Subject: Dust shoe for 80 mm router spindles

Hello,

We sell CNC routers to small wood shops. Their owners ask for a dust shoe: a brush-skirted hood round the cutter, carried by the spindle and emptied by the workshop extractor. We plan 20,000 a year. Smaller spindles will follow, and we don't want to pay for a whole new shoe each time.

The spindle body is round, 80 mm, and its lowest 80 mm are free. Above that its mount reaches 80 mm out from the axis. The cutter's tip sits 60 to 90 mm below the body. The hose has a 100 mm bore, comes down from above and is held by a 12 mm band, 112 mm across outside. It loads the shoe with up to 20 N, at most half of it sideways. The extractor should still move 550 m³/h, with 2.5 kPa of suction available at the shoe.

Users cut 20 mm deep, past work clamps that stand 25 mm above the work, and nothing hard may hit them. They change cutters a dozen times a day. That must take one hand and no tools, with the hose left on, a pull under 100 N and the height setting kept. Spanners then need a way in 75 mm wide. Owners must be able to renew a worn skirt with ordinary metric hexagon keys. The spindle body reaches 50 °C.

Please stay within 300 mm long, 150 mm wide and 210 mm high, skirt included, and 500 g. It may cost us €12, packed.

A plastics moulding shop will make it. It has no collapsing-core tools and no plastics welder, and assembles by hand.

Regards,
Purchasing

# The design

Sizes are in mm. Heights (z) count from the hood's lower rim and x runs from the spindle axis towards the hose.

**1. Skirt length sets the height**

A 20 mm cut beside a 25 mm clamp needs 45 mm between cutter tip and rim. I give the bristles 54 mm of free length, which leaves 9 mm. The roof is at z 49, and the spindle grip reaches from z 46 to 70.

**2. Reaching the collet without losing the setting**

- *Slide the whole shoe up the spindle.* The grip's top is 124 mm above the cutter tip, so 34 to 64 mm above the body's end. With 80 mm free, it can rise only 16 to 46 mm, less than the skirt's own length. It also needs a key, and the setting is lost.
- *Drop the hood downward.* The hose's weight then pulls in the direction of release, and the spindle must first be raised by the hood's height.
- *Pull the hood off sideways.* Chosen. The nose and clamp stay on the spindle; hood, duct and hose slide away together.

The hood is clear after 100 mm. The way in is 87 mm wide between the two guide cheeks that stay behind.

**3. Taking the hose past the spindle mount**

The hose comes from above, so an upright port saves an elbow. Mount and half the hose band need 80 + 56 = 136 mm. The port axis is at x = 149, which leaves 13 mm. A rising duct joins hood and port.

The hose seat is 98 mm across. A 99.5 mm bead at the rim still passes the 100 mm hose, and 18 mm below it takes the 12 mm band.

**4. What the clamp must hold**

I design for 20 N down at the port and 10 N sideways. The side pull twists the shoe: 10 × 149 / 40 = 37 N at the spindle's surface. Hose and shoe weight add 24 N downward. Together that is √(37² + 24²) = 44 N, so the clamp is to hold 50 N.

**5. One clamp for several spindles**

A collar bored directly for 80 mm would need a new clamp head mould, with three slides, for every spindle size. Instead the collar takes a slit sleeve, and a smaller spindle needs only another sleeve.

- The sleeve is lined with 1 mm of rubber. Lined, its bore is 80.1 mm at its narrowest and 80.56 at the foot. Closing the foot on the spindle takes 0.56 × π = 1.8 mm of a slit that is 4.1 mm wide there. The rest is for rubber that gives or comes thin.
- Half the collar is fixed to the nose. The other half is two free jaws ending in ears, with a 6 mm gap.
- One M8 × 35 cap screw closes them, at 1.5 to 2.5 Nm. I estimate 220 to 1,000 N in the screw. ISO 2320 lets the nut alone drag with up to 6 Nm, so nuts with a lower limit must be specified.
- At 1,000 N the collar wall carries a mean of 1,000 / (4.3 × 19.2) = 12 MPa. Corners of pockets and grooves see more, an estimated 31 to 34 MPa against a yield near 42. That yield is for a brief load at room temperature. The limit for lasting load at 50 °C has to be worked out, and the corners thickened to suit.
- At 220 N the jaws press with about π × 220 = 690 N. Bare plastic, with a friction of 0.2, would hold 138 N. Rubber, with about 0.4, holds 276 N, less what closing the plastic takes.

**6. A guide that carries the overhang but does not jam**

The roof lies on a pad on each cheek at x = 45, and rails on the hood pass under the cheeks. With 20 N at the port, the rail toes, 67 mm in front of the pads, hold down 20 × 104 / 67 = 31 N.

A long parallel slide would bind when pulled from the high neck. So each rail bears only at toe and heel, with 0.3 mm of play. The toe slopes at 15°, so its gap opens as soon as the hood moves. A step in the seam is the stop.

**7. A catch within the price**

Magnets or a bought latch add pieces and bench time. Two spring arms moulded onto the cheeks cost neither. Each barb hooks 2.3 mm deep behind a post in the hood, on a 50° face.

Hose and brush drag come to about 16 N along the slide. With an estimated 12 N on each barb, release takes 2 × 12 × tan 50° = 29 N before friction, and about 40 N with it.

**8. A duct that the shop can mould**

In one piece, the duct's floor would trap the core, and there are no collapsing cores. I split hood and duct along a seam just above the floor's rounded edge. The upper shell is then open underneath, and its core also forms the port's bore. With no welder, the shells are solvent cemented. Rails and three pairs of tabs locate them with 0.15 mm of play.

This favours ABS. Polypropylene does not take solvent cement, and polycarbonate costs more than these loads justify. Shell walls are 2.5 mm, and 2 mm at the hose seat.

**9. A skirt that the owner can renew**

A glued skirt could not be renewed. Bought strip brush lies inside the wall and is pinched by plastic strips, held by eight M5 button screws. Their nuts sit in hexagon pockets, so one key is enough. One end strip fits both nose and rear.

**Making**

- Clamp head, ABS, injection moulded along the spindle axis: a front slide for the brush screw seats, two side slides for jaw slits, screw hole and hexagon pockets.
- Sleeve, ABS, injection moulded: cored from below, two slides between flange and lip.
- Upper shell, ABS, injection moulded along the port axis: two slides under the bead.
- Lower shell, ABS, injection moulded: three slides for screw seats.
- End strips (2) and side strips (2), ABS, injection moulded along their nut pockets, no slides.
- Bought: rubber strip for the sleeve's lining, 22 × 1 mm with one edge bevelled, cut to 249 mm; 2 Nm torque key (not in the model yet); nylon strip brush cut to 157 and 290 mm; ISO 4762 M8 × 35 screw with ISO 7040 nut; eight ISO 7380 M5 × 16 screws with ISO 7040 nuts.

**Assembly**

1. Glue the rubber into the sleeve, bevelled edge up and clear of the slit. Pinch the sleeve and push it up into the collar until its lip snaps over the rim.
2. Fit the nose brush, end strip, two nuts and two screws.
3. Seat the M8 nut and start its screw.
4. Fit the hood brush in the lower shell with its three strips and six screws.
5. Cement the upper shell on.
6. Push the hood onto the cheeks until it clicks.
7. Pack the torque key with the shoe.

**Check against the brief**

- Size: met, 262 × 132 × 188 over screw heads and bristles, within 300 × 150 × 210.
- Mass: met, about 430 g of 500.
- Spindle reach: met; the sleeve grips over its full length at 60 and at 90 mm, its top at most 64 mm up of 80 free.
- Mount clearance: met, 13 mm.
- Work clamps: met, 9 mm to spare.
- Spanner opening: met, 87 mm for 75. The user needs 100 mm of free room and slack hose.
- One hand, no tools, hose on: the catch needs only a pull or a push; refitting against the hose's 20 N is to be tested.
- Height setting: to be tested. The clamp is not loosened, but a slanting pull on the hood also loads it along the spindle.
- Hose and band: met, a 98 mm seat in the 100 mm bore and 18 mm for the 12 mm band.
- Skirt renewal: met, with a 3 mm key, if new brush strips are sold cut and punched.
- Smaller spindles: to be tested. Only a new sleeve is needed, but the same side pull takes more grip on a thinner spindle.
- Release under 100 N: missed at the hose seat, where I estimate up to 120 N. By the neck I estimate 40 to 80 N, to be tested. The instructions tell users to pull there. The spring arms must also be softened until a pull at the hose seat stays under 100 N; how far they can go against the 16 N of drag has to be worked out.
- A dozen changes a day: to be tested, on the arms' life. With rigid cheeks, 2.3 mm over an arm's free 16 mm would strain it 1.5 × 2.8 × 2.3 / 16² = 3.8%, past ABS's yield. The cheeks' share has to be worked out and the softer arms shaped to it.
- Hose load: to be tested. The port should sag about 2 mm at 20 N. The ears clear the roof by only about 0.65 mm.
- 50 °C: to be tested. In bare plastic, a lightly tightened clamp might fall to about 50 N of hold after warming and creep, hardly above the 44 N needed. A slip could drop the shoe onto the running cutter, so the sleeve is lined with rubber: a friction of about 0.4 instead of 0.2 gives 50 × 0.4 / 0.2 = 100 N. The test must also show how far the rubber itself settles in the warmth. The screw must be checked warm and never pass 2.5 Nm. Owners tighten by feel, so a torque key set to 2 Nm, midway in the screw's range, is packed with the shoe.
- Airflow: to be tested. The duct's narrowest place, above the rear brush, is about 3,300 mm². There 550 m³/h runs at 46 m/s, a velocity head of 1.3 kPa, over half the suction available. Roof height and brush band set this, and a trough in the floor wins back some depth.
- €12: not costed. It must be before release, with press time, key and packing. Moulded-in catches, ABS and the shared end strip serve it; the lining and the torque key add to it.
- 20,000 a year: moulding suits it; press time is not costed.

The model below still lacks the softer arms, the thickened corners and the torque key. I won't pass it to the moulder until they are in.

design.py (build123d, millimetres) builds the pieces and their assembly, and ends with product, the parts list, where each made piece names the folder of its shop programs. Its other words: bodies: what moves as one, the first standing still; joins: how the copies of a body hold; joints: a tree, each at 0 in the pose drawn; holds_by: the pair that keeps a setting, or hand, or load; stops: copies that meet at the end of a range; followers: pushed along until they touch; order: each copy with the way it comes from, and how far; show: about six seconds of the product at work; stands: false if it is held, hung or bolted down; mounted: what a wall, door or bench holds; comes_out: pulls right out; part_of: the larger machine; limbs: a latch, tab or flap that bends as part of its piece; yearly: how many are made in a year; spec: the ratings, loads, sizes and flows of such a product.

FILE: design.py
from functools import cache
from math import copysign, cos, radians, sin, sqrt, tan

from build123d import *


# Head, shells and brushes have their origin on the spindle's axis, level with the hood's lower rim.
WALL = 2.5
DRAFT, SEAT_DRAFT, BORE_DRAFT = 1, 0.75, 0.5
PLAY, GLUE_GAP = 0.3, 0.15
BRISTLE = 54  # free length under the rim

# Hood
HALF_W = 63.5
NOSE_X, REAR_X = -60, 74
CORNER_R = 28
ROOF_Z, EDGE_R = 49, 7.5
SPLIT_X, STEP_X, STEP_Y = -26, -22.5, 60.5  # stepped seam between nose and hood
OPENING_R, OPENING_ANGLE = 52, 10
SEAM_Z = 21  # seam between the shells
PAD_X = 50
LEDGE = 13.5  # carries the rails and stiffens the hood's open sides

# Duct
RISE_X, RISE_R, ROOF_ANGLE = 66, 40, 30
TAPER_ANGLE, TAPER_R = 7.5, 150
THROAT_X, THROAT_Z, THROAT_R = 116, -9, 45  # the arc by which the floor leaves the hood
FLOOR_ANGLE, SEAM_END_ANGLE = 24, 18
FLOOR_EDGE_R = 14
SEAM_R = THROAT_R + FLOOR_EDGE_R + 0.7
BLEND_R, NECK_PROUD = 8, 0.1
TABS = [(88, 108), (128, 148), (184, 194)]  # from x to x, on both sides
TAB_T, TAB_H = 1.2, 3
BELLY_X, BELLY_Z, BELLY_R = 60, 14.6, 130  # lowest point and radius of the trough that deepens the duct
BELLY_W, BELLY_EDGE_R = 104, 22

# Port for extraction hose of 100 mm bore: 97 to 99.5 outside, with a bead above the hose's band
PORT_X = 149
NECK_R, SHOULDER_Z = 50.5, 111
PORT_D, PORT_H, PORT_WALL = 98, 23, 2
BEAD_D, BEAD_H = 99.5, 5

# Clamp for a round spindle body of 80 mm
SPINDLE_D = 80
COLLAR_BORE, COLLAR_D, COLLAR_Z, COLLAR_EDGE_R = 98.6, 108, 69, 1.2  # the bore is narrowest at the top
JAW_X, JAW_Z = 8, ROOF_Z + 0.8  # the jaws are free from here on
UNDER_JAW_X = 25  # the hood's roof passes under them from here on
EAR_X, EAR_Y, EAR_TOP_R, EAR_FOOT_R, EAR_ROOT_R, EAR_GAP = 66.5, 21, 7, 8, 5, 6
BOLT_X, BOLT_Z = 57.5, 59.3
BOLT_HOLE, NUT_POCKET, NUT_Y = 9, 13.3, 14
HEAD_Y = 12
GROOVES, GROOVE_W, GROOVE_H = [(52, -8.6), (52, 6.6)], 2.2, 17
LINING_T, LINING_GAP, LINING_BEVEL = 1, 6, 0.6  # rubber, which holds about twice as well as bare plastic
SLEEVE_BORE, SLEEVE_H, LIP_D = SPINDLE_D + 0.1 + 2 * LINING_T, 24, 99.8
MOUTH_R, SLEEVE_DRAFT = 2, 0.6  # the sleeve's bore is narrowest under its mouth, and grips first away from the jaws' roots
FLANGE_D = 101  # the collar stands on the sleeve's flange
SLEEVE_SLIT = 3.5  # stays open when the bore's draft and scatter are taken up
SLEEVE_RIBS, RIB = 24, 1.4

# Guide: a wedge, tight only when the hood is home
SHELF_Z = ROOF_Z - WALL - PLAY
RAIL_Z, RAIL_TOP_Z, RAIL_T, WEDGE_ANGLE = SEAM_Z + 1, 31, 3, 15
TOE, HEEL = 8, 12  # the rails bear only at their ends, so a cocked hood comes free
CHEEK_X, CHEEK_Y = 52, 44
LEAD_IN, ENTRY_ANGLE = 1.4, 30
RING_R, RING_T, RING_ANGLE = 52.2, 2.2, 64
RING_END = (RING_R * cos(radians(RING_ANGLE)), RING_R * sin(radians(RING_ANGLE)))
REST, REST_D = (45, 51), 8  # a low pad on each cheek, on which the hood's roof lies
BRACE_END = (48.5, 59)
TIES, TIE_T = (-11, 6), 2  # ribs from ring to cheek

# Detents: the barbs point inward, so the closing clamp presses them behind their catches
ARM_Y = HALF_W - RAIL_TOP_Z * tan(radians(DRAFT)) - WALL - PLAY
ARM_END, ARM_T, ARM_ANGLE, TIP_T, TIP_Z = 74, 2.9, 11, 1.2, 38
BARB_X, BARB_Y, BARB, BARB_LAND, HOLD_ANGLE = 68, 52.3, 2.3, 0.8, 50
CATCH_X, CATCH_Z = 58, 40

# Brush fixing
SCREW_Z = 9
SIDE_SCREWS = (-16, 40)
END_SCREWS = (-22, 22)
SCREW_HOLE, SEAT_D, SEAT_RIM_D, SEAT = 5.5, 10, 12, 0.4
BASE_T, BASE_H = 3.5, 14
STRIP_IN = WALL + BASE_T
SIDE_STRIP_END, STRIP_GAP = 47, 0.5
BOSS_D, BOSS_H, BOSS_POCKET = 12.5, 7, 8.2
TUFT_W, TUFT_T, TUFT_PITCH = 1.45, 0.3, 1.5

UP = (Align.CENTER, Align.CENTER, Align.MIN)


def lean(run, angle=DRAFT):
    return run * tan(radians(angle))


def both_sides(points):
    return [*points, *[(x, -y) for x, y in reversed(points)]]


def slab(x0, x1):
    """All that lies between two values of x."""
    return Solid.make_box(x1 - x0, 300, 400, Plane((x0, -150, -100)))


def cone(d, z0, z1, draft, x=0):
    """An upright round of diameter d at z0 that narrows upward by the draft."""
    return Solid.make_cone(d / 2, d / 2 - lean(z1 - z0, draft), z1 - z0, Plane((x, 0, z0)))


def screw_planes(inset):
    """A plane at each brush screw, facing out of the wall: two at the nose, two at the rear, four at the sides."""
    ends = [Plane((x - way * inset, y, SCREW_Z), (0, 0, 1), (way, 0, 0)) for x, way in ((NOSE_X, -1), (REAR_X, 1)) for y in END_SCREWS]
    sides = [Plane((x, way * (HALF_W - inset), SCREW_Z), (0, 0, 1), (0, way, 0)) for way in (-1, 1) for x in SIDE_SCREWS]
    return ends + sides


def with_screw_seats(piece, planes):
    """The piece with a rimmed flat seat and a clearance hole at each plane."""
    with BuildPart() as seated:
        add(piece)
        with Locations(*planes):
            Cylinder(SEAT_RIM_D / 2, 2 * SEAT)
            Cylinder(SEAT_D / 2, WALL, align=UP, mode=Mode.SUBTRACT)
            Cylinder(SCREW_HOLE / 2, 2 * WALL, mode=Mode.SUBTRACT)
    return seated.part


def rim(inset, end=REAR_X):
    """The outline of the skirt."""
    with BuildSketch() as outline:
        with Locations(((NOSE_X + end) / 2, 0)):
            RectangleRounded(end - NOSE_X - 2 * inset, 2 * (HALF_W - inset), CORNER_R - inset)
    return outline.sketch


def hood_form(inset):
    """The nose with its sides and roof carried straight on, as one solid, inset from the outside."""
    with BuildPart() as form:
        extrude(rim(inset, PORT_X), ROOF_Z - inset, taper=DRAFT)
        fillet(form.edges().group_by(Axis.Z)[-1], EDGE_R - inset)
    return form.part


def nose_side(gap=0, stop_gap=0):
    """All that lies on the nose's side of the stepped seam. The step is the hood's stop."""
    radius, a, step = OPENING_R - gap, radians(OPENING_ANGLE), STEP_X - stop_gap
    with BuildPart() as zone:
        with BuildSketch():
            with BuildLine():
                seam = Polyline(both_sides([(radius * sin(a), radius * cos(a)), (step, (radius - step * sin(a)) / cos(a)),
                                            (step, STEP_Y - gap), (SPLIT_X - gap, STEP_Y - gap), (SPLIT_X - gap, 80), (-80, 80)]))
                ThreePointArc(seam @ 1, (radius, 0), seam @ 0)
            make_face()
        extrude(amount=COLLAR_Z, taper=DRAFT)
    return zone.part


def duct_walls(inset, draft=DRAFT):
    """The side walls and the round neck that they run into, as two upright bodies."""
    radius, half, a = NECK_R + lean(SHOULDER_Z) - inset, HALF_W - inset, radians(TAPER_ANGLE)
    end_x, end_y = PORT_X + (radius - NECK_PROUD) * sin(a), (radius - NECK_PROUD) * cos(a)
    with BuildPart() as sides:
        with BuildSketch() as plan:
            Polygon(*both_sides([(end_x, end_y), (end_x - (half - end_y) / tan(a), half), (NOSE_X - inset, half)]), align=None)
            fillet(plan.vertices().group_by(Axis.X)[1], TAPER_R - inset)
        extrude(amount=SHOULDER_Z - inset, taper=draft)
    return sides.part, cone(2 * radius, 0, SHOULDER_Z - inset, draft, PORT_X)


def under(radius, level, end_angle):
    """All that lies under a line that runs level, climbs round the throat and follows the duct's floor."""
    foot = (THROAT_X - sqrt(radius**2 - (level - THROAT_Z) ** 2), level)
    crest = (THROAT_X - radius * sin(radians(FLOOR_ANGLE)), THROAT_Z + radius * cos(radians(FLOOR_ANGLE)))
    knee = (PORT_X, crest[1] + lean(PORT_X - crest[0], FLOOR_ANGLE))
    with BuildPart() as zone:
        with BuildSketch(Plane.XZ):
            with BuildLine():
                RadiusArc(foot, crest, radius)
                Polyline(crest, knee, (260, knee[1] + lean(260 - PORT_X, end_angle)), (260, -50), (-100, -50), (-100, level), foot)
            make_face()
        extrude(amount=120, both=True)
    return zone.part


def under_seam(lift=0):
    """The shells part just above the floor's rounded edge."""
    return under(SEAM_R + lift, SEAM_Z + lift, SEAM_END_ANGLE)


@cache
def duct_form(inset):
    """Hood, duct and neck as one solid, inset from the outside."""
    sides, neck = duct_walls(inset)
    rise, roof = RISE_X + lean(inset, ROOF_ANGLE / 2), ROOF_Z - inset
    below = under(THROAT_R + inset, SEAM_Z - WALL + inset, FLOOR_ANGLE)
    with BuildPart() as form:
        add(sides)
        with BuildSketch(Plane.XZ) as roof_line:
            Polygon((-100, roof), (rise, roof), (200, roof + lean(200 - rise, ROOF_ANGLE)), (-100, 200), align=None)
            fillet(roof_line.vertices().sort_by(Axis.X)[2], RISE_R + inset)
        above = extrude(amount=100, both=True, mode=Mode.SUBTRACT)
        fillet([e for e in form.edges() if abs(e.center().Y) > 1 and above.distance_to(e @ 0.5) < 0.01], EDGE_R - inset)
        add(neck)
        fillet([e for e in form.edges(Select.NEW) if e.center().Z > 1], BLEND_R + inset)
        add(below, mode=Mode.SUBTRACT)
        fillet([e for e in form.edges() if e.bounding_box().size.Z > 0.01 and below.distance_to(e @ 0.5) < 0.01], FLOOR_EDGE_R - inset)
    return form.part


def belly(inset):
    """A trough under the duct's floor, from the top of the brush to the middle of the port"""
    with BuildPart() as form:
        with Locations(Plane((BELLY_X, 0, BELLY_Z + BELLY_R), (0, 0, 1), (0, 1, 0))):
            Cylinder(BELLY_R - inset, BELLY_W - 2 * inset)
        fillet(form.edges().filter_by(GeomType.CIRCLE), BELLY_EDGE_R - inset)
        add(under(THROAT_R + FLOOR_EDGE_R / 2 + inset, SEAM_Z + inset, FLOOR_ANGLE), mode=Mode.INTERSECT)
    return form.part


def under_line(*points):
    """All that lies under a line through the points, seen from the side; it runs level beyond its ends."""
    with BuildPart() as zone:
        with BuildSketch(Plane.XZ):
            Polygon((-100, -1), (100, -1), (100, points[-1][1]), *reversed(points), (-100, points[0][1]), align=None)
        extrude(amount=HALF_W, both=True)
    return zone.part


def under_cheeks():
    return under_line((SPLIT_X, RAIL_Z + PLAY), (SPLIT_X + lean(RAIL_TOP_Z - RAIL_Z, 90 - WEDGE_ANGLE), RAIL_TOP_Z + PLAY))


def rails():
    """Two rails run under the cheeks and locate the upper shell's walls"""
    with BuildPart() as pair:
        with BuildSketch(Plane((CHEEK_X, HALF_W - lean(SEAM_Z) - WALL - GLUE_GAP, SEAM_Z))):
            Rectangle(CHEEK_X - NOSE_X, RAIL_T, align=Align.MAX)
        extrude(amount=RAIL_TOP_Z - SEAM_Z, taper=DRAFT)
        add(under_line((SPLIT_X, RAIL_Z), (SPLIT_X + TOE, RAIL_Z + lean(TOE, WEDGE_ANGLE)), (CHEEK_X - HEEL, RAIL_TOP_Z)), mode=Mode.INTERSECT)
        chamfer([e for e in pair.faces().sort_by(Axis.Y)[-1].edges() if e.bounding_box().min.Z > SEAM_Z + 0.5], 0.6)  # traps spare cement
        mirror(about=Plane.XZ)
    return pair.part


def guide_zone():
    """Cheeks and arms seen from the side: they slope to a narrow tip that finds the hood's mouth."""
    run, foot = lean(LEAD_IN, 90 - ENTRY_ANGLE), RAIL_TOP_Z + PLAY
    with BuildPart() as zone:
        with BuildSketch(Plane.XZ):
            Polygon((NOSE_X, 0), (ARM_END - 2 * run, foot - LEAD_IN), (ARM_END, foot + LEAD_IN), (ARM_END, TIP_Z), (CHEEK_X, SHELF_Z - LEAD_IN),
                    (CHEEK_X - 2 * run, SHELF_Z + LEAD_IN), (NOSE_X, SHELF_Z + LEAD_IN), align=None)
        extrude(amount=HALF_W, both=True)
        add(under_cheeks(), mode=Mode.SUBTRACT)
    return zone.part


def arms():
    """Two spring arms that lean in to lead the hood on, each with a barb that is steep where it holds and gentle where it enters."""
    root, heel = CHEEK_X - 2 * TIE_T, BARB + PLAY
    tip_y, root_y = (ARM_Y - lean(x - CHEEK_X, ARM_ANGLE) for x in (ARM_END, root))
    with BuildPart() as pair:
        with BuildSketch(Plane.XY.offset(RAIL_TOP_Z)):
            Polygon((root, root_y), (root, root_y - ARM_T), (BARB_X - lean(heel, 90 - HOLD_ANGLE), BARB_Y + heel), (BARB_X, BARB_Y),
                    (BARB_X + BARB_LAND, BARB_Y), (ARM_END, tip_y - TIP_T), (ARM_END, tip_y), align=None)
        extrude(amount=SHELF_Z - RAIL_TOP_Z, taper=BORE_DRAFT)
        mirror(about=Plane.XZ)
    return pair.part


def catches():
    """A post on each ledge, ramped like the barb that springs in behind it."""
    back, crest, crest_x = HALF_W - LEDGE + PLAY, BARB_Y + BARB, BARB_X - lean(BARB, 90 - HOLD_ANGLE)
    with BuildPart() as pair:
        with BuildSketch(Plane.XY.offset(RAIL_TOP_Z)) as plan:
            Polygon((CATCH_X, back), (BARB_X, back), (BARB_X, BARB_Y), (crest_x, crest), (crest_x - BARB_LAND, crest), (CATCH_X, back + TIP_T), align=None)
        extrude(plan.sketch, CATCH_Z - RAIL_TOP_Z, taper=BORE_DRAFT)
        extrude(plan.sketch, SEAM_Z - RAIL_TOP_Z, taper=-BORE_DRAFT)
        mirror(about=Plane.XZ)
    return pair.part


def bolt_room(reach):
    """The clamp screw's hole, with a hexagon pocket for the nut and a deeper one for its head."""
    with BuildPart() as room:
        for way, floor in ((-1, NUT_Y), (1, HEAD_Y)):
            with Locations(Plane((BOLT_X, 0, BOLT_Z), (0, 0, 1), (0, way, 0))):
                Cone(BOLT_HOLE / 2, BOLT_HOLE / 2 + lean(floor, BORE_DRAFT), floor, align=UP)
            with BuildSketch(Plane((BOLT_X, way * floor, BOLT_Z), (0, 0, 1), (0, way, 0))):
                RegularPolygon(NUT_POCKET / 2, 6, major_radius=False)
            extrude(amount=reach - floor, taper=-SEAT_DRAFT)
    return room.part


def ring():
    """An open ring under the collar, whose ends bend out to the cheeks, with ribs that keep these from twisting."""
    with BuildPart() as ribs:
        with BuildSketch(Plane.XY.offset(SEAM_Z)):
            with BuildLine() as path:
                Polyline(RING_END, REST, BRACE_END)
                mirror(about=Plane.XZ)
                CenterArc((0, 0), RING_R, RING_ANGLE, 360 - 2 * RING_ANGLE)
            SlotArc(path.wire(), RING_T)
        extrude(amount=SHELF_Z - SEAM_Z, taper=-SEAT_DRAFT)
        with BuildSketch(Plane.XY.offset(SEAM_Z)), Locations(*[(x, sqrt(RING_R**2 - x**2)) for x in TIES]):
            Rectangle(TIE_T, LEDGE, align=(Align.CENTER, Align.MIN))
        mirror(extrude(amount=SHELF_Z - SEAM_Z, taper=-SEAT_DRAFT), about=Plane.XZ)
        add(hood_form(1.5 * WALL + PLAY) + cone(COLLAR_D, SEAM_Z, SHELF_Z, -DRAFT), mode=Mode.INTERSECT)
    return ribs.part


def collar_bore():
    """The seat for the sleeve, the room for its flange, and a groove that cores out each ear."""
    with BuildPart() as bore:
        add(cone(COLLAR_BORE + 2 * lean(COLLAR_Z - JAW_Z, SEAT_DRAFT), JAW_Z, COLLAR_Z, SEAT_DRAFT))
        add(cone(FLANGE_D + 2 * PLAY + 2 * lean(JAW_Z - SEAM_Z, SEAT_DRAFT), SEAM_Z, JAW_Z, SEAT_DRAFT))
        with BuildSketch(Plane.XY.offset(JAW_Z)), Locations(*GROOVES):
            SlotOverall(3 * GROOVE_W, GROOVE_W, align=(Align.MAX, Align.CENTER))
        extrude(amount=GROOVE_H, taper=SEAT_DRAFT)
    return bore.part


def ear_split():
    """The gap between the ears stays open when the clamp is tight."""
    with BuildPart() as split:
        with BuildSketch(Plane.XY.offset(JAW_Z)):
            Rectangle(EAR_X, EAR_GAP, align=(Align.MIN, Align.CENTER))
        extrude(amount=COLLAR_Z - JAW_Z, taper=-SEAT_DRAFT)
    return split.part


def make_clamp_head():
    with BuildPart() as jaw_slit:
        with BuildSketch(Plane.XZ), Locations((JAW_X, SHELF_Z)):
            SlotOverall(2 * EAR_X, JAW_Z - SHELF_Z, align=Align.MIN)
        extrude(amount=HALF_W, both=True)
    with BuildPart() as collar:
        with BuildSketch(Plane.XY.offset(SHELF_Z)) as plan:
            Circle(COLLAR_D / 2)
            Rectangle(EAR_X, 2 * EAR_Y, align=(Align.MIN, Align.CENTER))
            fillet(plan.vertices().group_by(Axis.X)[-2], EAR_ROOT_R)
        extrude(amount=COLLAR_Z - SHELF_Z, taper=DRAFT)
        add(jaw_slit.part, mode=Mode.SUBTRACT)
        for end, radius in ((0, EAR_FOOT_R), (-1, EAR_TOP_R)):
            fillet(collar.faces().sort_by(Axis.X)[-1].edges().sort_by(Axis.Z)[end], radius)
        fillet(collar.faces().sort_by(Axis.Z)[-1].edges().sort_by(SortBy.LENGTH)[-1], COLLAR_EDGE_R)
    cheek_zone = guide_zone() & slab(NOSE_X, CHEEK_X)
    with BuildPart() as head:
        # Nose, stepping in by one wall to the two cheeks that carry the hood and end in the detent arms
        add((hood_form(0) & nose_side(PLAY)) + (hood_form(WALL + PLAY) & cheek_zone))
        single_wall = nose_side(PLAY + WALL, WALL) & slab(NOSE_X, STEP_X + 2 * WALL)
        add(hood_form(WALL) - (cheek_zone - single_wall), mode=Mode.SUBTRACT)
        add(hood_form(2 * WALL + PLAY), mode=Mode.SUBTRACT)
        with BuildSketch(Plane.XY.offset(RAIL_TOP_Z)):
            Rectangle(ARM_END, 2 * CHEEK_Y, align=(Align.MIN, Align.CENTER))
        extrude(amount=ROOF_Z - RAIL_TOP_Z, taper=DRAFT, mode=Mode.SUBTRACT)
        add(arms() & (hood_form(WALL + PLAY) & guide_zone()))
        with Locations(Plane.XY.offset(SHELF_Z)), Locations(*both_sides([REST])):
            Cone(REST_D / 2, REST_D / 2 - lean(PLAY, 90 - WEDGE_ANGLE), PLAY, align=UP)
        # Collar, and the ring under it
        add(ring() - under_cheeks())
        add(collar.part)
        add(collar_bore(), mode=Mode.SUBTRACT)
        # Slit under the jaws, split between the ears
        add(jaw_slit.part, mode=Mode.SUBTRACT)
        add(ear_split(), mode=Mode.SUBTRACT)
        add(bolt_room(EAR_Y + EAR_ROOT_R), mode=Mode.SUBTRACT)
    return with_screw_seats(head.part, screw_planes(SEAT)[:2])


def sleeve_slit():
    with BuildPart() as slit:
        with BuildSketch(Plane.YZ):
            Trapezoid(SLEEVE_SLIT + 2 * lean(SLEEVE_H, SEAT_DRAFT), SLEEVE_H, 90 - SEAT_DRAFT, align=(Align.CENTER, Align.MIN))
        extrude(amount=COLLAR_D / 2)
    return slit.part


def make_sleeve():
    """Its seat narrows upward like the collar's bore, so that the shoe's weight tightens it."""
    outside, bore, depth = COLLAR_BORE + 2 * lean(COLLAR_Z - SHELF_Z, SEAT_DRAFT), SLEEVE_BORE, SLEEVE_H - WALL
    with BuildPart() as pockets:  # cored from below between ribs
        add(cone(outside - 2 * WALL, 0, depth, SEAT_DRAFT))
        add(cone(bore + 2 * WALL, 0, depth, -SEAT_DRAFT), mode=Mode.SUBTRACT)
        with BuildSketch():
            with PolarLocations((outside + bore) / 4, SLEEVE_RIBS):
                Rectangle((outside - bore) / 2, RIB)
            with Locations((bore / 2, 0)):
                Rectangle(outside - bore, SLEEVE_SLIT + 2 * WALL)
        extrude(amount=depth, taper=-SEAT_DRAFT, mode=Mode.SUBTRACT)
    with BuildPart() as sleeve:
        add(cone(outside, 0, SLEEVE_H, SEAT_DRAFT))
        Cylinder(FLANGE_D / 2, JAW_Z - SHELF_Z, align=UP)
        add(cone(LIP_D, COLLAR_Z - SHELF_Z + PLAY / 2, SLEEVE_H, ENTRY_ANGLE / 2))  # snaps out over the collar's rim
        add([cone(bore + 2 * lean(SLEEVE_H - MOUTH_R, SLEEVE_DRAFT), 0, SLEEVE_H, SLEEVE_DRAFT), pockets.part], mode=Mode.SUBTRACT)
        fillet(sleeve.edges().group_by(Axis.Z)[-1].sort_by(SortBy.RADIUS)[0], MOUTH_R)  # lead-in for the spindle
        add(sleeve_slit(), mode=Mode.SUBTRACT)
    return sleeve.part


def make_lining():
    """A rubber strip bent round the sleeve's bore, clear of its slit. The bevelled edge lets the spindle in."""
    height = SLEEVE_H - MOUTH_R
    outside = SLEEVE_BORE + 2 * lean(height, SLEEVE_DRAFT)
    with BuildPart() as lining:
        add(cone(outside, 0, height, SLEEVE_DRAFT))
        add(cone(outside - 2 * LINING_T, 0, height, SLEEVE_DRAFT), mode=Mode.SUBTRACT)
        chamfer(lining.edges().group_by(Axis.Z)[-1].sort_by(SortBy.RADIUS)[0], LINING_BEVEL)
        with BuildSketch():
            Rectangle(COLLAR_D / 2, LINING_GAP, align=(Align.MIN, Align.CENTER))
        extrude(amount=height, mode=Mode.SUBTRACT)
    return lining.part


def collar_room():
    """Where the hood's roof passes the fixed part of the collar."""
    d = COLLAR_D + 2 * PLAY
    with BuildPart() as room:
        with BuildSketch(Plane((d / 2, 0, SHELF_Z))):
            SlotOverall(2 * d, d, align=(Align.MAX, Align.CENTER))
        extrude(amount=JAW_Z - SHELF_Z, taper=DRAFT)
        add(slab(NOSE_X, UNDER_JAW_X), mode=Mode.INTERSECT)
    return room.part


def make_upper_shell():
    top = SHOULDER_Z + PORT_H
    with BuildPart() as shell:
        # Hood and duct, with shoulder, hose seat and bead
        add(duct_form(0))
        fillet(shell.edges().group_by(Axis.Z)[-1], 1)
        add(cone(PORT_D, SHOULDER_Z, top, SEAT_DRAFT, PORT_X))
        add(cone(BEAD_D, top - BEAD_H, top, SEAT_DRAFT, PORT_X))
        # Hollowed, and cut off at the seams
        add(duct_form(WALL), mode=Mode.SUBTRACT)
        add(cone(PORT_D - 2 * PORT_WALL, SHOULDER_Z - WALL, top, SEAT_DRAFT, PORT_X), mode=Mode.SUBTRACT)
        fillet(shell.edges().group_by(Axis.Z)[-1], 1)
        add([under_seam(), nose_side(), collar_room()], mode=Mode.SUBTRACT)
    return shell.part


def tab_stock(x0, x1):
    """What is left standing along both walls for a pair of locating tabs."""
    height = (under_seam(TAB_H) & slab(x0, x1)).bounding_box().max.Z
    return slab(x0, x1) - duct_walls(WALL + GLUE_GAP + TAB_T + 2 * lean(height), -DRAFT)


def skirt_room():
    """The room inside the brush band, less the two ledges."""
    with BuildPart() as room:
        extrude(rim(WALL), SEAM_Z, taper=DRAFT)
        with Locations(*[(0, way * HALF_W, SEAM_Z) for way in (-1, 1)]):
            Box(2 * REAR_X, 2 * LEDGE, 2 * WALL, mode=Mode.SUBTRACT)
    return room.part


def make_lower_shell():
    ledge_z = SEAM_Z - WALL
    with BuildPart() as shell:
        # Duct floor, with tabs that stand up inside the upper shell
        add(duct_walls(WALL + GLUE_GAP))
        add(under_seam(TAB_H) - under_seam(-1), mode=Mode.INTERSECT)
        add(duct_form(0) & under_seam())
        add(duct_form(WALL) - [tab_stock(*tab) for tab in TABS], mode=Mode.SUBTRACT)
        # Brush band, with a flat pad on each side
        extrude(Pos(Z=ledge_z) * rim(lean(SEAM_Z)), -ledge_z, taper=SEAT_DRAFT)
        with BuildSketch(Plane.XY.offset(SEAM_Z)):
            Rectangle(2 * PAD_X, 2 * HALF_W)
        extrude(amount=-SEAM_Z, taper=SEAT_DRAFT)
        # Trough, and the opening to the skirt between a ledge on each side
        add(belly(0) - duct_form(WALL))
        add(belly(WALL), mode=Mode.SUBTRACT)
        add(skirt_room(), mode=Mode.SUBTRACT)
        add([rails(), catches()])
        add(nose_side(), mode=Mode.SUBTRACT)
    return with_screw_seats(shell.part, screw_planes(SEAT)[2:])


def with_bosses(plate, places):
    """The strip with a hole and a nut pocket at each place."""
    with BuildPart() as strip:
        add(plate)
        with Locations(*[(x, 0) for x in places]):
            Cone(BOSS_D / 2, BOSS_D / 2 - lean(BOSS_H), BOSS_H, align=UP)
            fillet(strip.edges(Select.NEW).filter_by_position(Axis.Z, 1, BOSS_H), 0.6)
            Cylinder(SCREW_HOLE / 2, BOSS_H, align=UP, mode=Mode.SUBTRACT)
        with BuildSketch(Plane.XY.offset(WALL)), Locations(*[(x, 0) for x in places]):
            RegularPolygon(BOSS_POCKET / 2, 6, major_radius=False, rotation=90)
        extrude(amount=BOSS_H, taper=-DRAFT, mode=Mode.SUBTRACT)
    return strip.part


def make_side_strip():
    with BuildPart() as plate:
        with BuildSketch(Plane((SPLIT_X, 0, 0))):
            RectangleRounded(SIDE_STRIP_END - SPLIT_X, BASE_H, 1, align=(Align.MIN, Align.CENTER))
        extrude(amount=WALL, taper=DRAFT)
    return with_bosses(plate.part, SIDE_SCREWS)


def strip_form(inset):
    """All that lies inside an end strip's back, or inside its face if inset."""
    half = HALF_W - STRIP_IN - inset
    with BuildPart() as form:
        with BuildSketch(Plane.XZ) as bow:
            Polygon((lean(CORNER_R) - half, inset), (half - lean(CORNER_R), inset), (half, CORNER_R), (-half, CORNER_R), align=None)
            fillet(bow.vertices().group_by(Axis.Y)[0], CORNER_R - STRIP_IN - inset)
        extrude(amount=HALF_W, both=True)
    return form.part


def make_end_strip():
    """A strip that follows an end wall round both its corners"""
    with BuildPart() as plate:
        add(strip_form(0) - strip_form(WALL))
        with BuildSketch():
            Rectangle(2 * HALF_W, BASE_H)
        extrude(amount=REAR_X - STRIP_IN - SIDE_STRIP_END - STRIP_GAP, taper=DRAFT, mode=Mode.INTERSECT)
    return with_bosses(plate.part, END_SCREWS)


def brush(cut_x, end_x):
    """A length of flexible strip brush, bent round one end of the rim."""
    root, way = SCREW_Z - BASE_H / 2, copysign(1, end_x)
    section = Face(Wire.make_polygon([(-TUFT_W / 2, 0), (0, -TUFT_T / 2), (TUFT_W / 2, 0), (0, TUFT_T / 2)]))
    tufts = []
    for inset, flare in ((WALL + 1, 2), (STRIP_IN - 1, 0)):
        corners = both_sides([(cut_x, way * (inset - HALF_W)), (end_x - way * inset, way * (inset - HALF_W))])
        path = FilletPolyline(corners, radius=CORNER_R - inset).wire()
        count = int(path.length / TUFT_PITCH)
        for i in range(count):
            at, along = path @ ((i + 0.5) / count), path % ((i + 0.5) / count)
            spread = along.cross(Vector(0, 0, 1)) * lean(BRISTLE, flare + 1.5 * sin(i * i))
            tufts.append(Solid.extrude(Plane(at + (0, 0, root), along) * section, spread - (0, 0, BRISTLE + root)))
    with BuildPart() as strip:
        extrude(Pos(Z=root) * (rim(0) - rim(STRIP_IN)), BASE_H)
        extrude(rim(WALL), SEAM_Z, taper=DRAFT, mode=Mode.INTERSECT)
        add(slab(*sorted((cut_x, end_x))), mode=Mode.INTERSECT)
        with Locations(*screw_planes(STRIP_IN)):
            Cylinder(SCREW_HOLE / 2, 2 * STRIP_IN, mode=Mode.SUBTRACT)
        add(tufts)
    return strip.part


def make_nose_brush():
    return brush(SPLIT_X - STRIP_GAP, NOSE_X)


def make_hood_brush():
    return brush(SPLIT_X, REAR_X)


def make_clamp_screw():  # ISO 4762 M8 x 35, tightened to 1.5 to 2.5 Nm with the nut's drag
    with BuildPart() as screw:
        Cylinder(6.5, 8, align=UP)
        chamfer(screw.edges().sort_by(Axis.Z)[-1], 0.7)
        Cylinder(4, 35, align=(Align.CENTER, Align.CENTER, Align.MAX))
        with BuildSketch(Plane.XY.offset(8)):
            RegularPolygon(3, 6, major_radius=False)
        extrude(amount=-4.4, mode=Mode.SUBTRACT)
    return screw.part


def lock_nut(thread, flats, hexagon_h, crown_d, height):
    """A nut with a nylon insert."""
    with BuildPart() as nut:
        Cylinder(crown_d / 2, height, align=UP)
        chamfer(nut.edges().sort_by(Axis.Z)[-1], thread / 10)
        with BuildSketch():
            RegularPolygon(flats / 2, 6, major_radius=False)
        extrude(amount=hexagon_h)
        Cylinder(thread / 2, height, align=UP, mode=Mode.SUBTRACT)
    return nut.part


def make_clamp_nut():  # ISO 7040 M8
    return lock_nut(8, 13, 6.8, 12.2, 9.2)


def make_brush_nut():  # ISO 7040 M5
    return lock_nut(5, 8, 4.7, 7.5, 6.2)


def make_brush_screw():  # ISO 7380 M5 x 16
    with BuildPart() as screw:
        with BuildSketch(Plane.XZ):
            with BuildLine():
                shank = Polyline((2, 2.75), (0, 2.75), (0, -16), (2.5, -16), (2.5, 0), (4.75, 0), (4.75, 0.4))
                RadiusArc(shank @ 0, shank @ 1, 5.5)
            make_face()
        revolve(axis=Axis.Z)
        with BuildSketch(Plane.XY.offset(2.75)):
            RegularPolygon(1.5, 6, major_radius=False)
        extrude(amount=-1.8, mode=Mode.SUBTRACT)
    return screw.part


if __name__ == "__main__":
    hood = Location((0, 0, BRISTLE))
    end_strip, side_strip, brush_screw, brush_nut = make_end_strip(), make_side_strip(), make_brush_screw(), make_brush_nut()
    assembly = Compound(children=[
        hood * make_clamp_head(),  # Clamp head-1
        hood * Location((0, 0, SHELF_Z)) * make_sleeve(),  # Sleeve-1
        hood * Location((0, 0, SHELF_Z)) * make_lining(),  # Lining-1
        hood * make_upper_shell(),  # Upper shell-1
        hood * make_lower_shell(),  # Lower shell-1
        hood * make_nose_brush(),  # Nose brush-1
        hood * make_hood_brush(),  # Hood brush-1
        hood * Location((NOSE_X + STRIP_IN, 0, SCREW_Z), (0, 90, 90)) * end_strip,  # End strip-1
        hood * Location((REAR_X - STRIP_IN, 0, SCREW_Z), (0, -90, 90)) * end_strip,  # End strip-2
        hood * Location((0, STRIP_IN - HALF_W, SCREW_Z), (-90, 0, 0)) * side_strip,  # Side strip-1
        hood * Location((0, HALF_W - STRIP_IN, SCREW_Z), (90, 0, 0)) * side_strip,  # Side strip-2
        hood * Location((BOLT_X, HEAD_Y, BOLT_Z), (-90, 0, 0)) * make_clamp_screw(),  # Clamp screw-1
        hood * Location((BOLT_X, -NUT_Y, BOLT_Z), (90, 0, 90)) * make_clamp_nut(),  # Clamp nut-1
        *[hood * plane.location * brush_screw for plane in screw_planes(SEAT)],  # Brush screw
        *[hood * plane.reverse().location * brush_nut for plane in screw_planes(STRIP_IN + WALL)],  # Brush nut
    ])

STROKE = 105  # the hood is loose after 10 and clear after 100
DETENTS = {"near detent": -1, "far detent": 1}
WHITE = {"material": "ABS", "finish": "white plastic"}
BRUSH = {"material": "PA6", "finish": "#a87a32 plastic"}


def fasten(first, way):
    """Two nuts from inside, then their screws from outside."""
    return [{"put": [f"Brush nut-{first}", f"Brush nut-{first + 1}"], "from": [-v for v in way], "travel": 15},
            {"put": [f"Brush screw-{first}", f"Brush screw-{first + 1}"], "from": way, "travel": 25}]


product = {
    "name": "CNC spindle dust shoe, 80 mm spindle, 100 mm hose",
    "yearly": 20000,
    "part_of": "CNC router",
    "stands": False,
    "mounted": ["Lining-1"],  # it grips the router's spindle by friction; slack, it slides and turns on it
    "pieces": {
        "Clamp head": {"folder": "clamp_head", **WHITE},
        "Sleeve": {"folder": "sleeve", **WHITE},
        "Upper shell": {"folder": "upper_shell", **WHITE},
        "Lower shell": {"folder": "lower_shell", **WHITE},
        "End strip": {"folder": "end_strip", **WHITE},
        "Side strip": {"folder": "side_strip", **WHITE},
        "Lining": {"bought": "rubber strip, 22 wide, 1 thick, one edge bevelled, cut to 249", "grams": 7, "finish": "black rubber"},
        "Nose brush": {"bought": "flexible nylon strip brush, 72 high, cut to 157", "grams": 20, **BRUSH},
        "Hood brush": {"bought": "flexible nylon strip brush, 72 high, cut to 290", "grams": 36, **BRUSH},
        "Clamp screw": {"bought": "ISO4762 M8x35", "finish": "blackened steel"},
        "Clamp nut": {"bought": "ISO7040 M8", "finish": "blackened steel"},
        "Brush screw": {"bought": "ISO7380 M5x16", "finish": "stainless steel"},
        "Brush nut": {"bought": "ISO7040 M5", "finish": "zinc steel"},
    },
    "bodies": {
        "head": ["Clamp head-1"],
        "hood": ["Upper shell-1", "Lower shell-1", "Hood brush-1", "End strip-2", "Side strip-1", "Side strip-2",
                 *[f"Brush {kind}-{n}" for kind in ("screw", "nut") for n in range(3, 9)]],
    },
    # The shells are solvent cemented. The clamp is drawn slack; one or two turns of its screw close it onto the spindle
    "joins": [["Upper shell-1", "Lower shell-1", "glue"], ["Clamp head-1", "Sleeve-1", "clamp"], ["Sleeve-1", "Clamp head-1", "snap"],
              ["Sleeve-1", "Lining-1", "glue"]],
    "joints": [
        {"name": "pull", "type": "slide", "on": "head", "moves": "hood", "at": [0, 0, BRISTLE + SHELF_Z], "axis": [1, 0, 0],
         "range": [0, STROKE], "comes_out": True, "holds_by": ["Clamp head-1", "Lower shell-1"]},
    ],
    "stops": [{"joint": "pull", "at": 0, "between": ["Upper shell-1", "Clamp head-1"]}],
    # Mounted, a barb presses with up to 12 N: the hood pulls off at about 40 N and goes on at about 25 N.
    "limbs": [
        {"name": name, "of": "Clamp head-1", "at": [CHEEK_X, way * (ARM_Y - ARM_T / 2), BRISTLE + TIP_Z], "axis": [0, 0, way], "range": [0, 8.2],
         "box": [[CHEEK_X, way * ARM_Y - 10, SEAM_Z], [ARM_END + 1, way * ARM_Y + 10, SHELF_Z]]}
        for name, way in DETENTS.items()
    ],
    "followers": [{"joint": name, "between": [name, "Lower shell-1"], "toward": -1} for name in DETENTS],
    "order": [
        {"put": ["Clamp head-1"]},
        {"group": "grip", "steps": [
            {"put": ["Sleeve-1"]},
            {"put": ["Lining-1"], "from": [0, 0, -1], "travel": 30},
        ]},
        {"put": ["@grip"], "from": [0, 0, -1], "travel": 75},
        {"put": ["Nose brush-1"], "from": [0, 0, -1], "travel": 30},
        {"put": ["End strip-1"], "from": [1, 0, 0], "travel": 130},
        *fasten(1, [-1, 0, 0]),
        {"put": ["Clamp nut-1"], "from": [0, -1, 0], "travel": 20},
        {"put": ["Clamp screw-1"], "from": [0, 1, 0], "travel": 50},
        {"group": "hood", "steps": [
            {"put": ["Lower shell-1"]},
            {"put": ["Hood brush-1"], "from": [0, 0, -1], "travel": 30},
            {"put": ["End strip-2"], "from": [-1, 0, 0], "travel": 110},
            *fasten(3, [1, 0, 0]),
            {"put": ["Side strip-1"], "from": [-1, 0, 0], "travel": 80},
            *fasten(5, [0, -1, 0]),
            {"put": ["Side strip-2"], "from": [-1, 0, 0], "travel": 80},
            *fasten(7, [0, 1, 0]),
            {"put": ["Upper shell-1"], "from": [0, 0, 1], "travel": 80},
        ]},
        {"put": ["@hood"], "from": [1, 0, 0], "travel": 120},
    ],
    "show": [{"move": {"pull": STROKE}, "seconds": 3}, {"move": {"pull": 0}, "seconds": 3}],
    "spec": {
        "size": [262, 132, 188],
        "grams": 430,
        "mates": [["Lining-1", "spindle body 80"], ["Upper shell-1", "hose 100"]],
        "loads": [{"on": "Upper shell-1", "newtons": 20, "way": [0, 0, -1], "at": [PORT_X, 0, BRISTLE + SHOULDER_Z]},  # hose
                  {"joint": "pull", "newtons": 16},  # hose and brush drag
                  {"on": "Clamp head-1", "newtons": 50, "way": [0, 0, -1]}],  # what the clamp holds along the spindle
        "flows": [{"of": "air", "bar": 0.025, "in": [0, 0, BRISTLE + SCREW_Z], "out": [PORT_X, 0, BRISTLE + SHOULDER_Z + PORT_H - 3]}],  # suction
    },
}
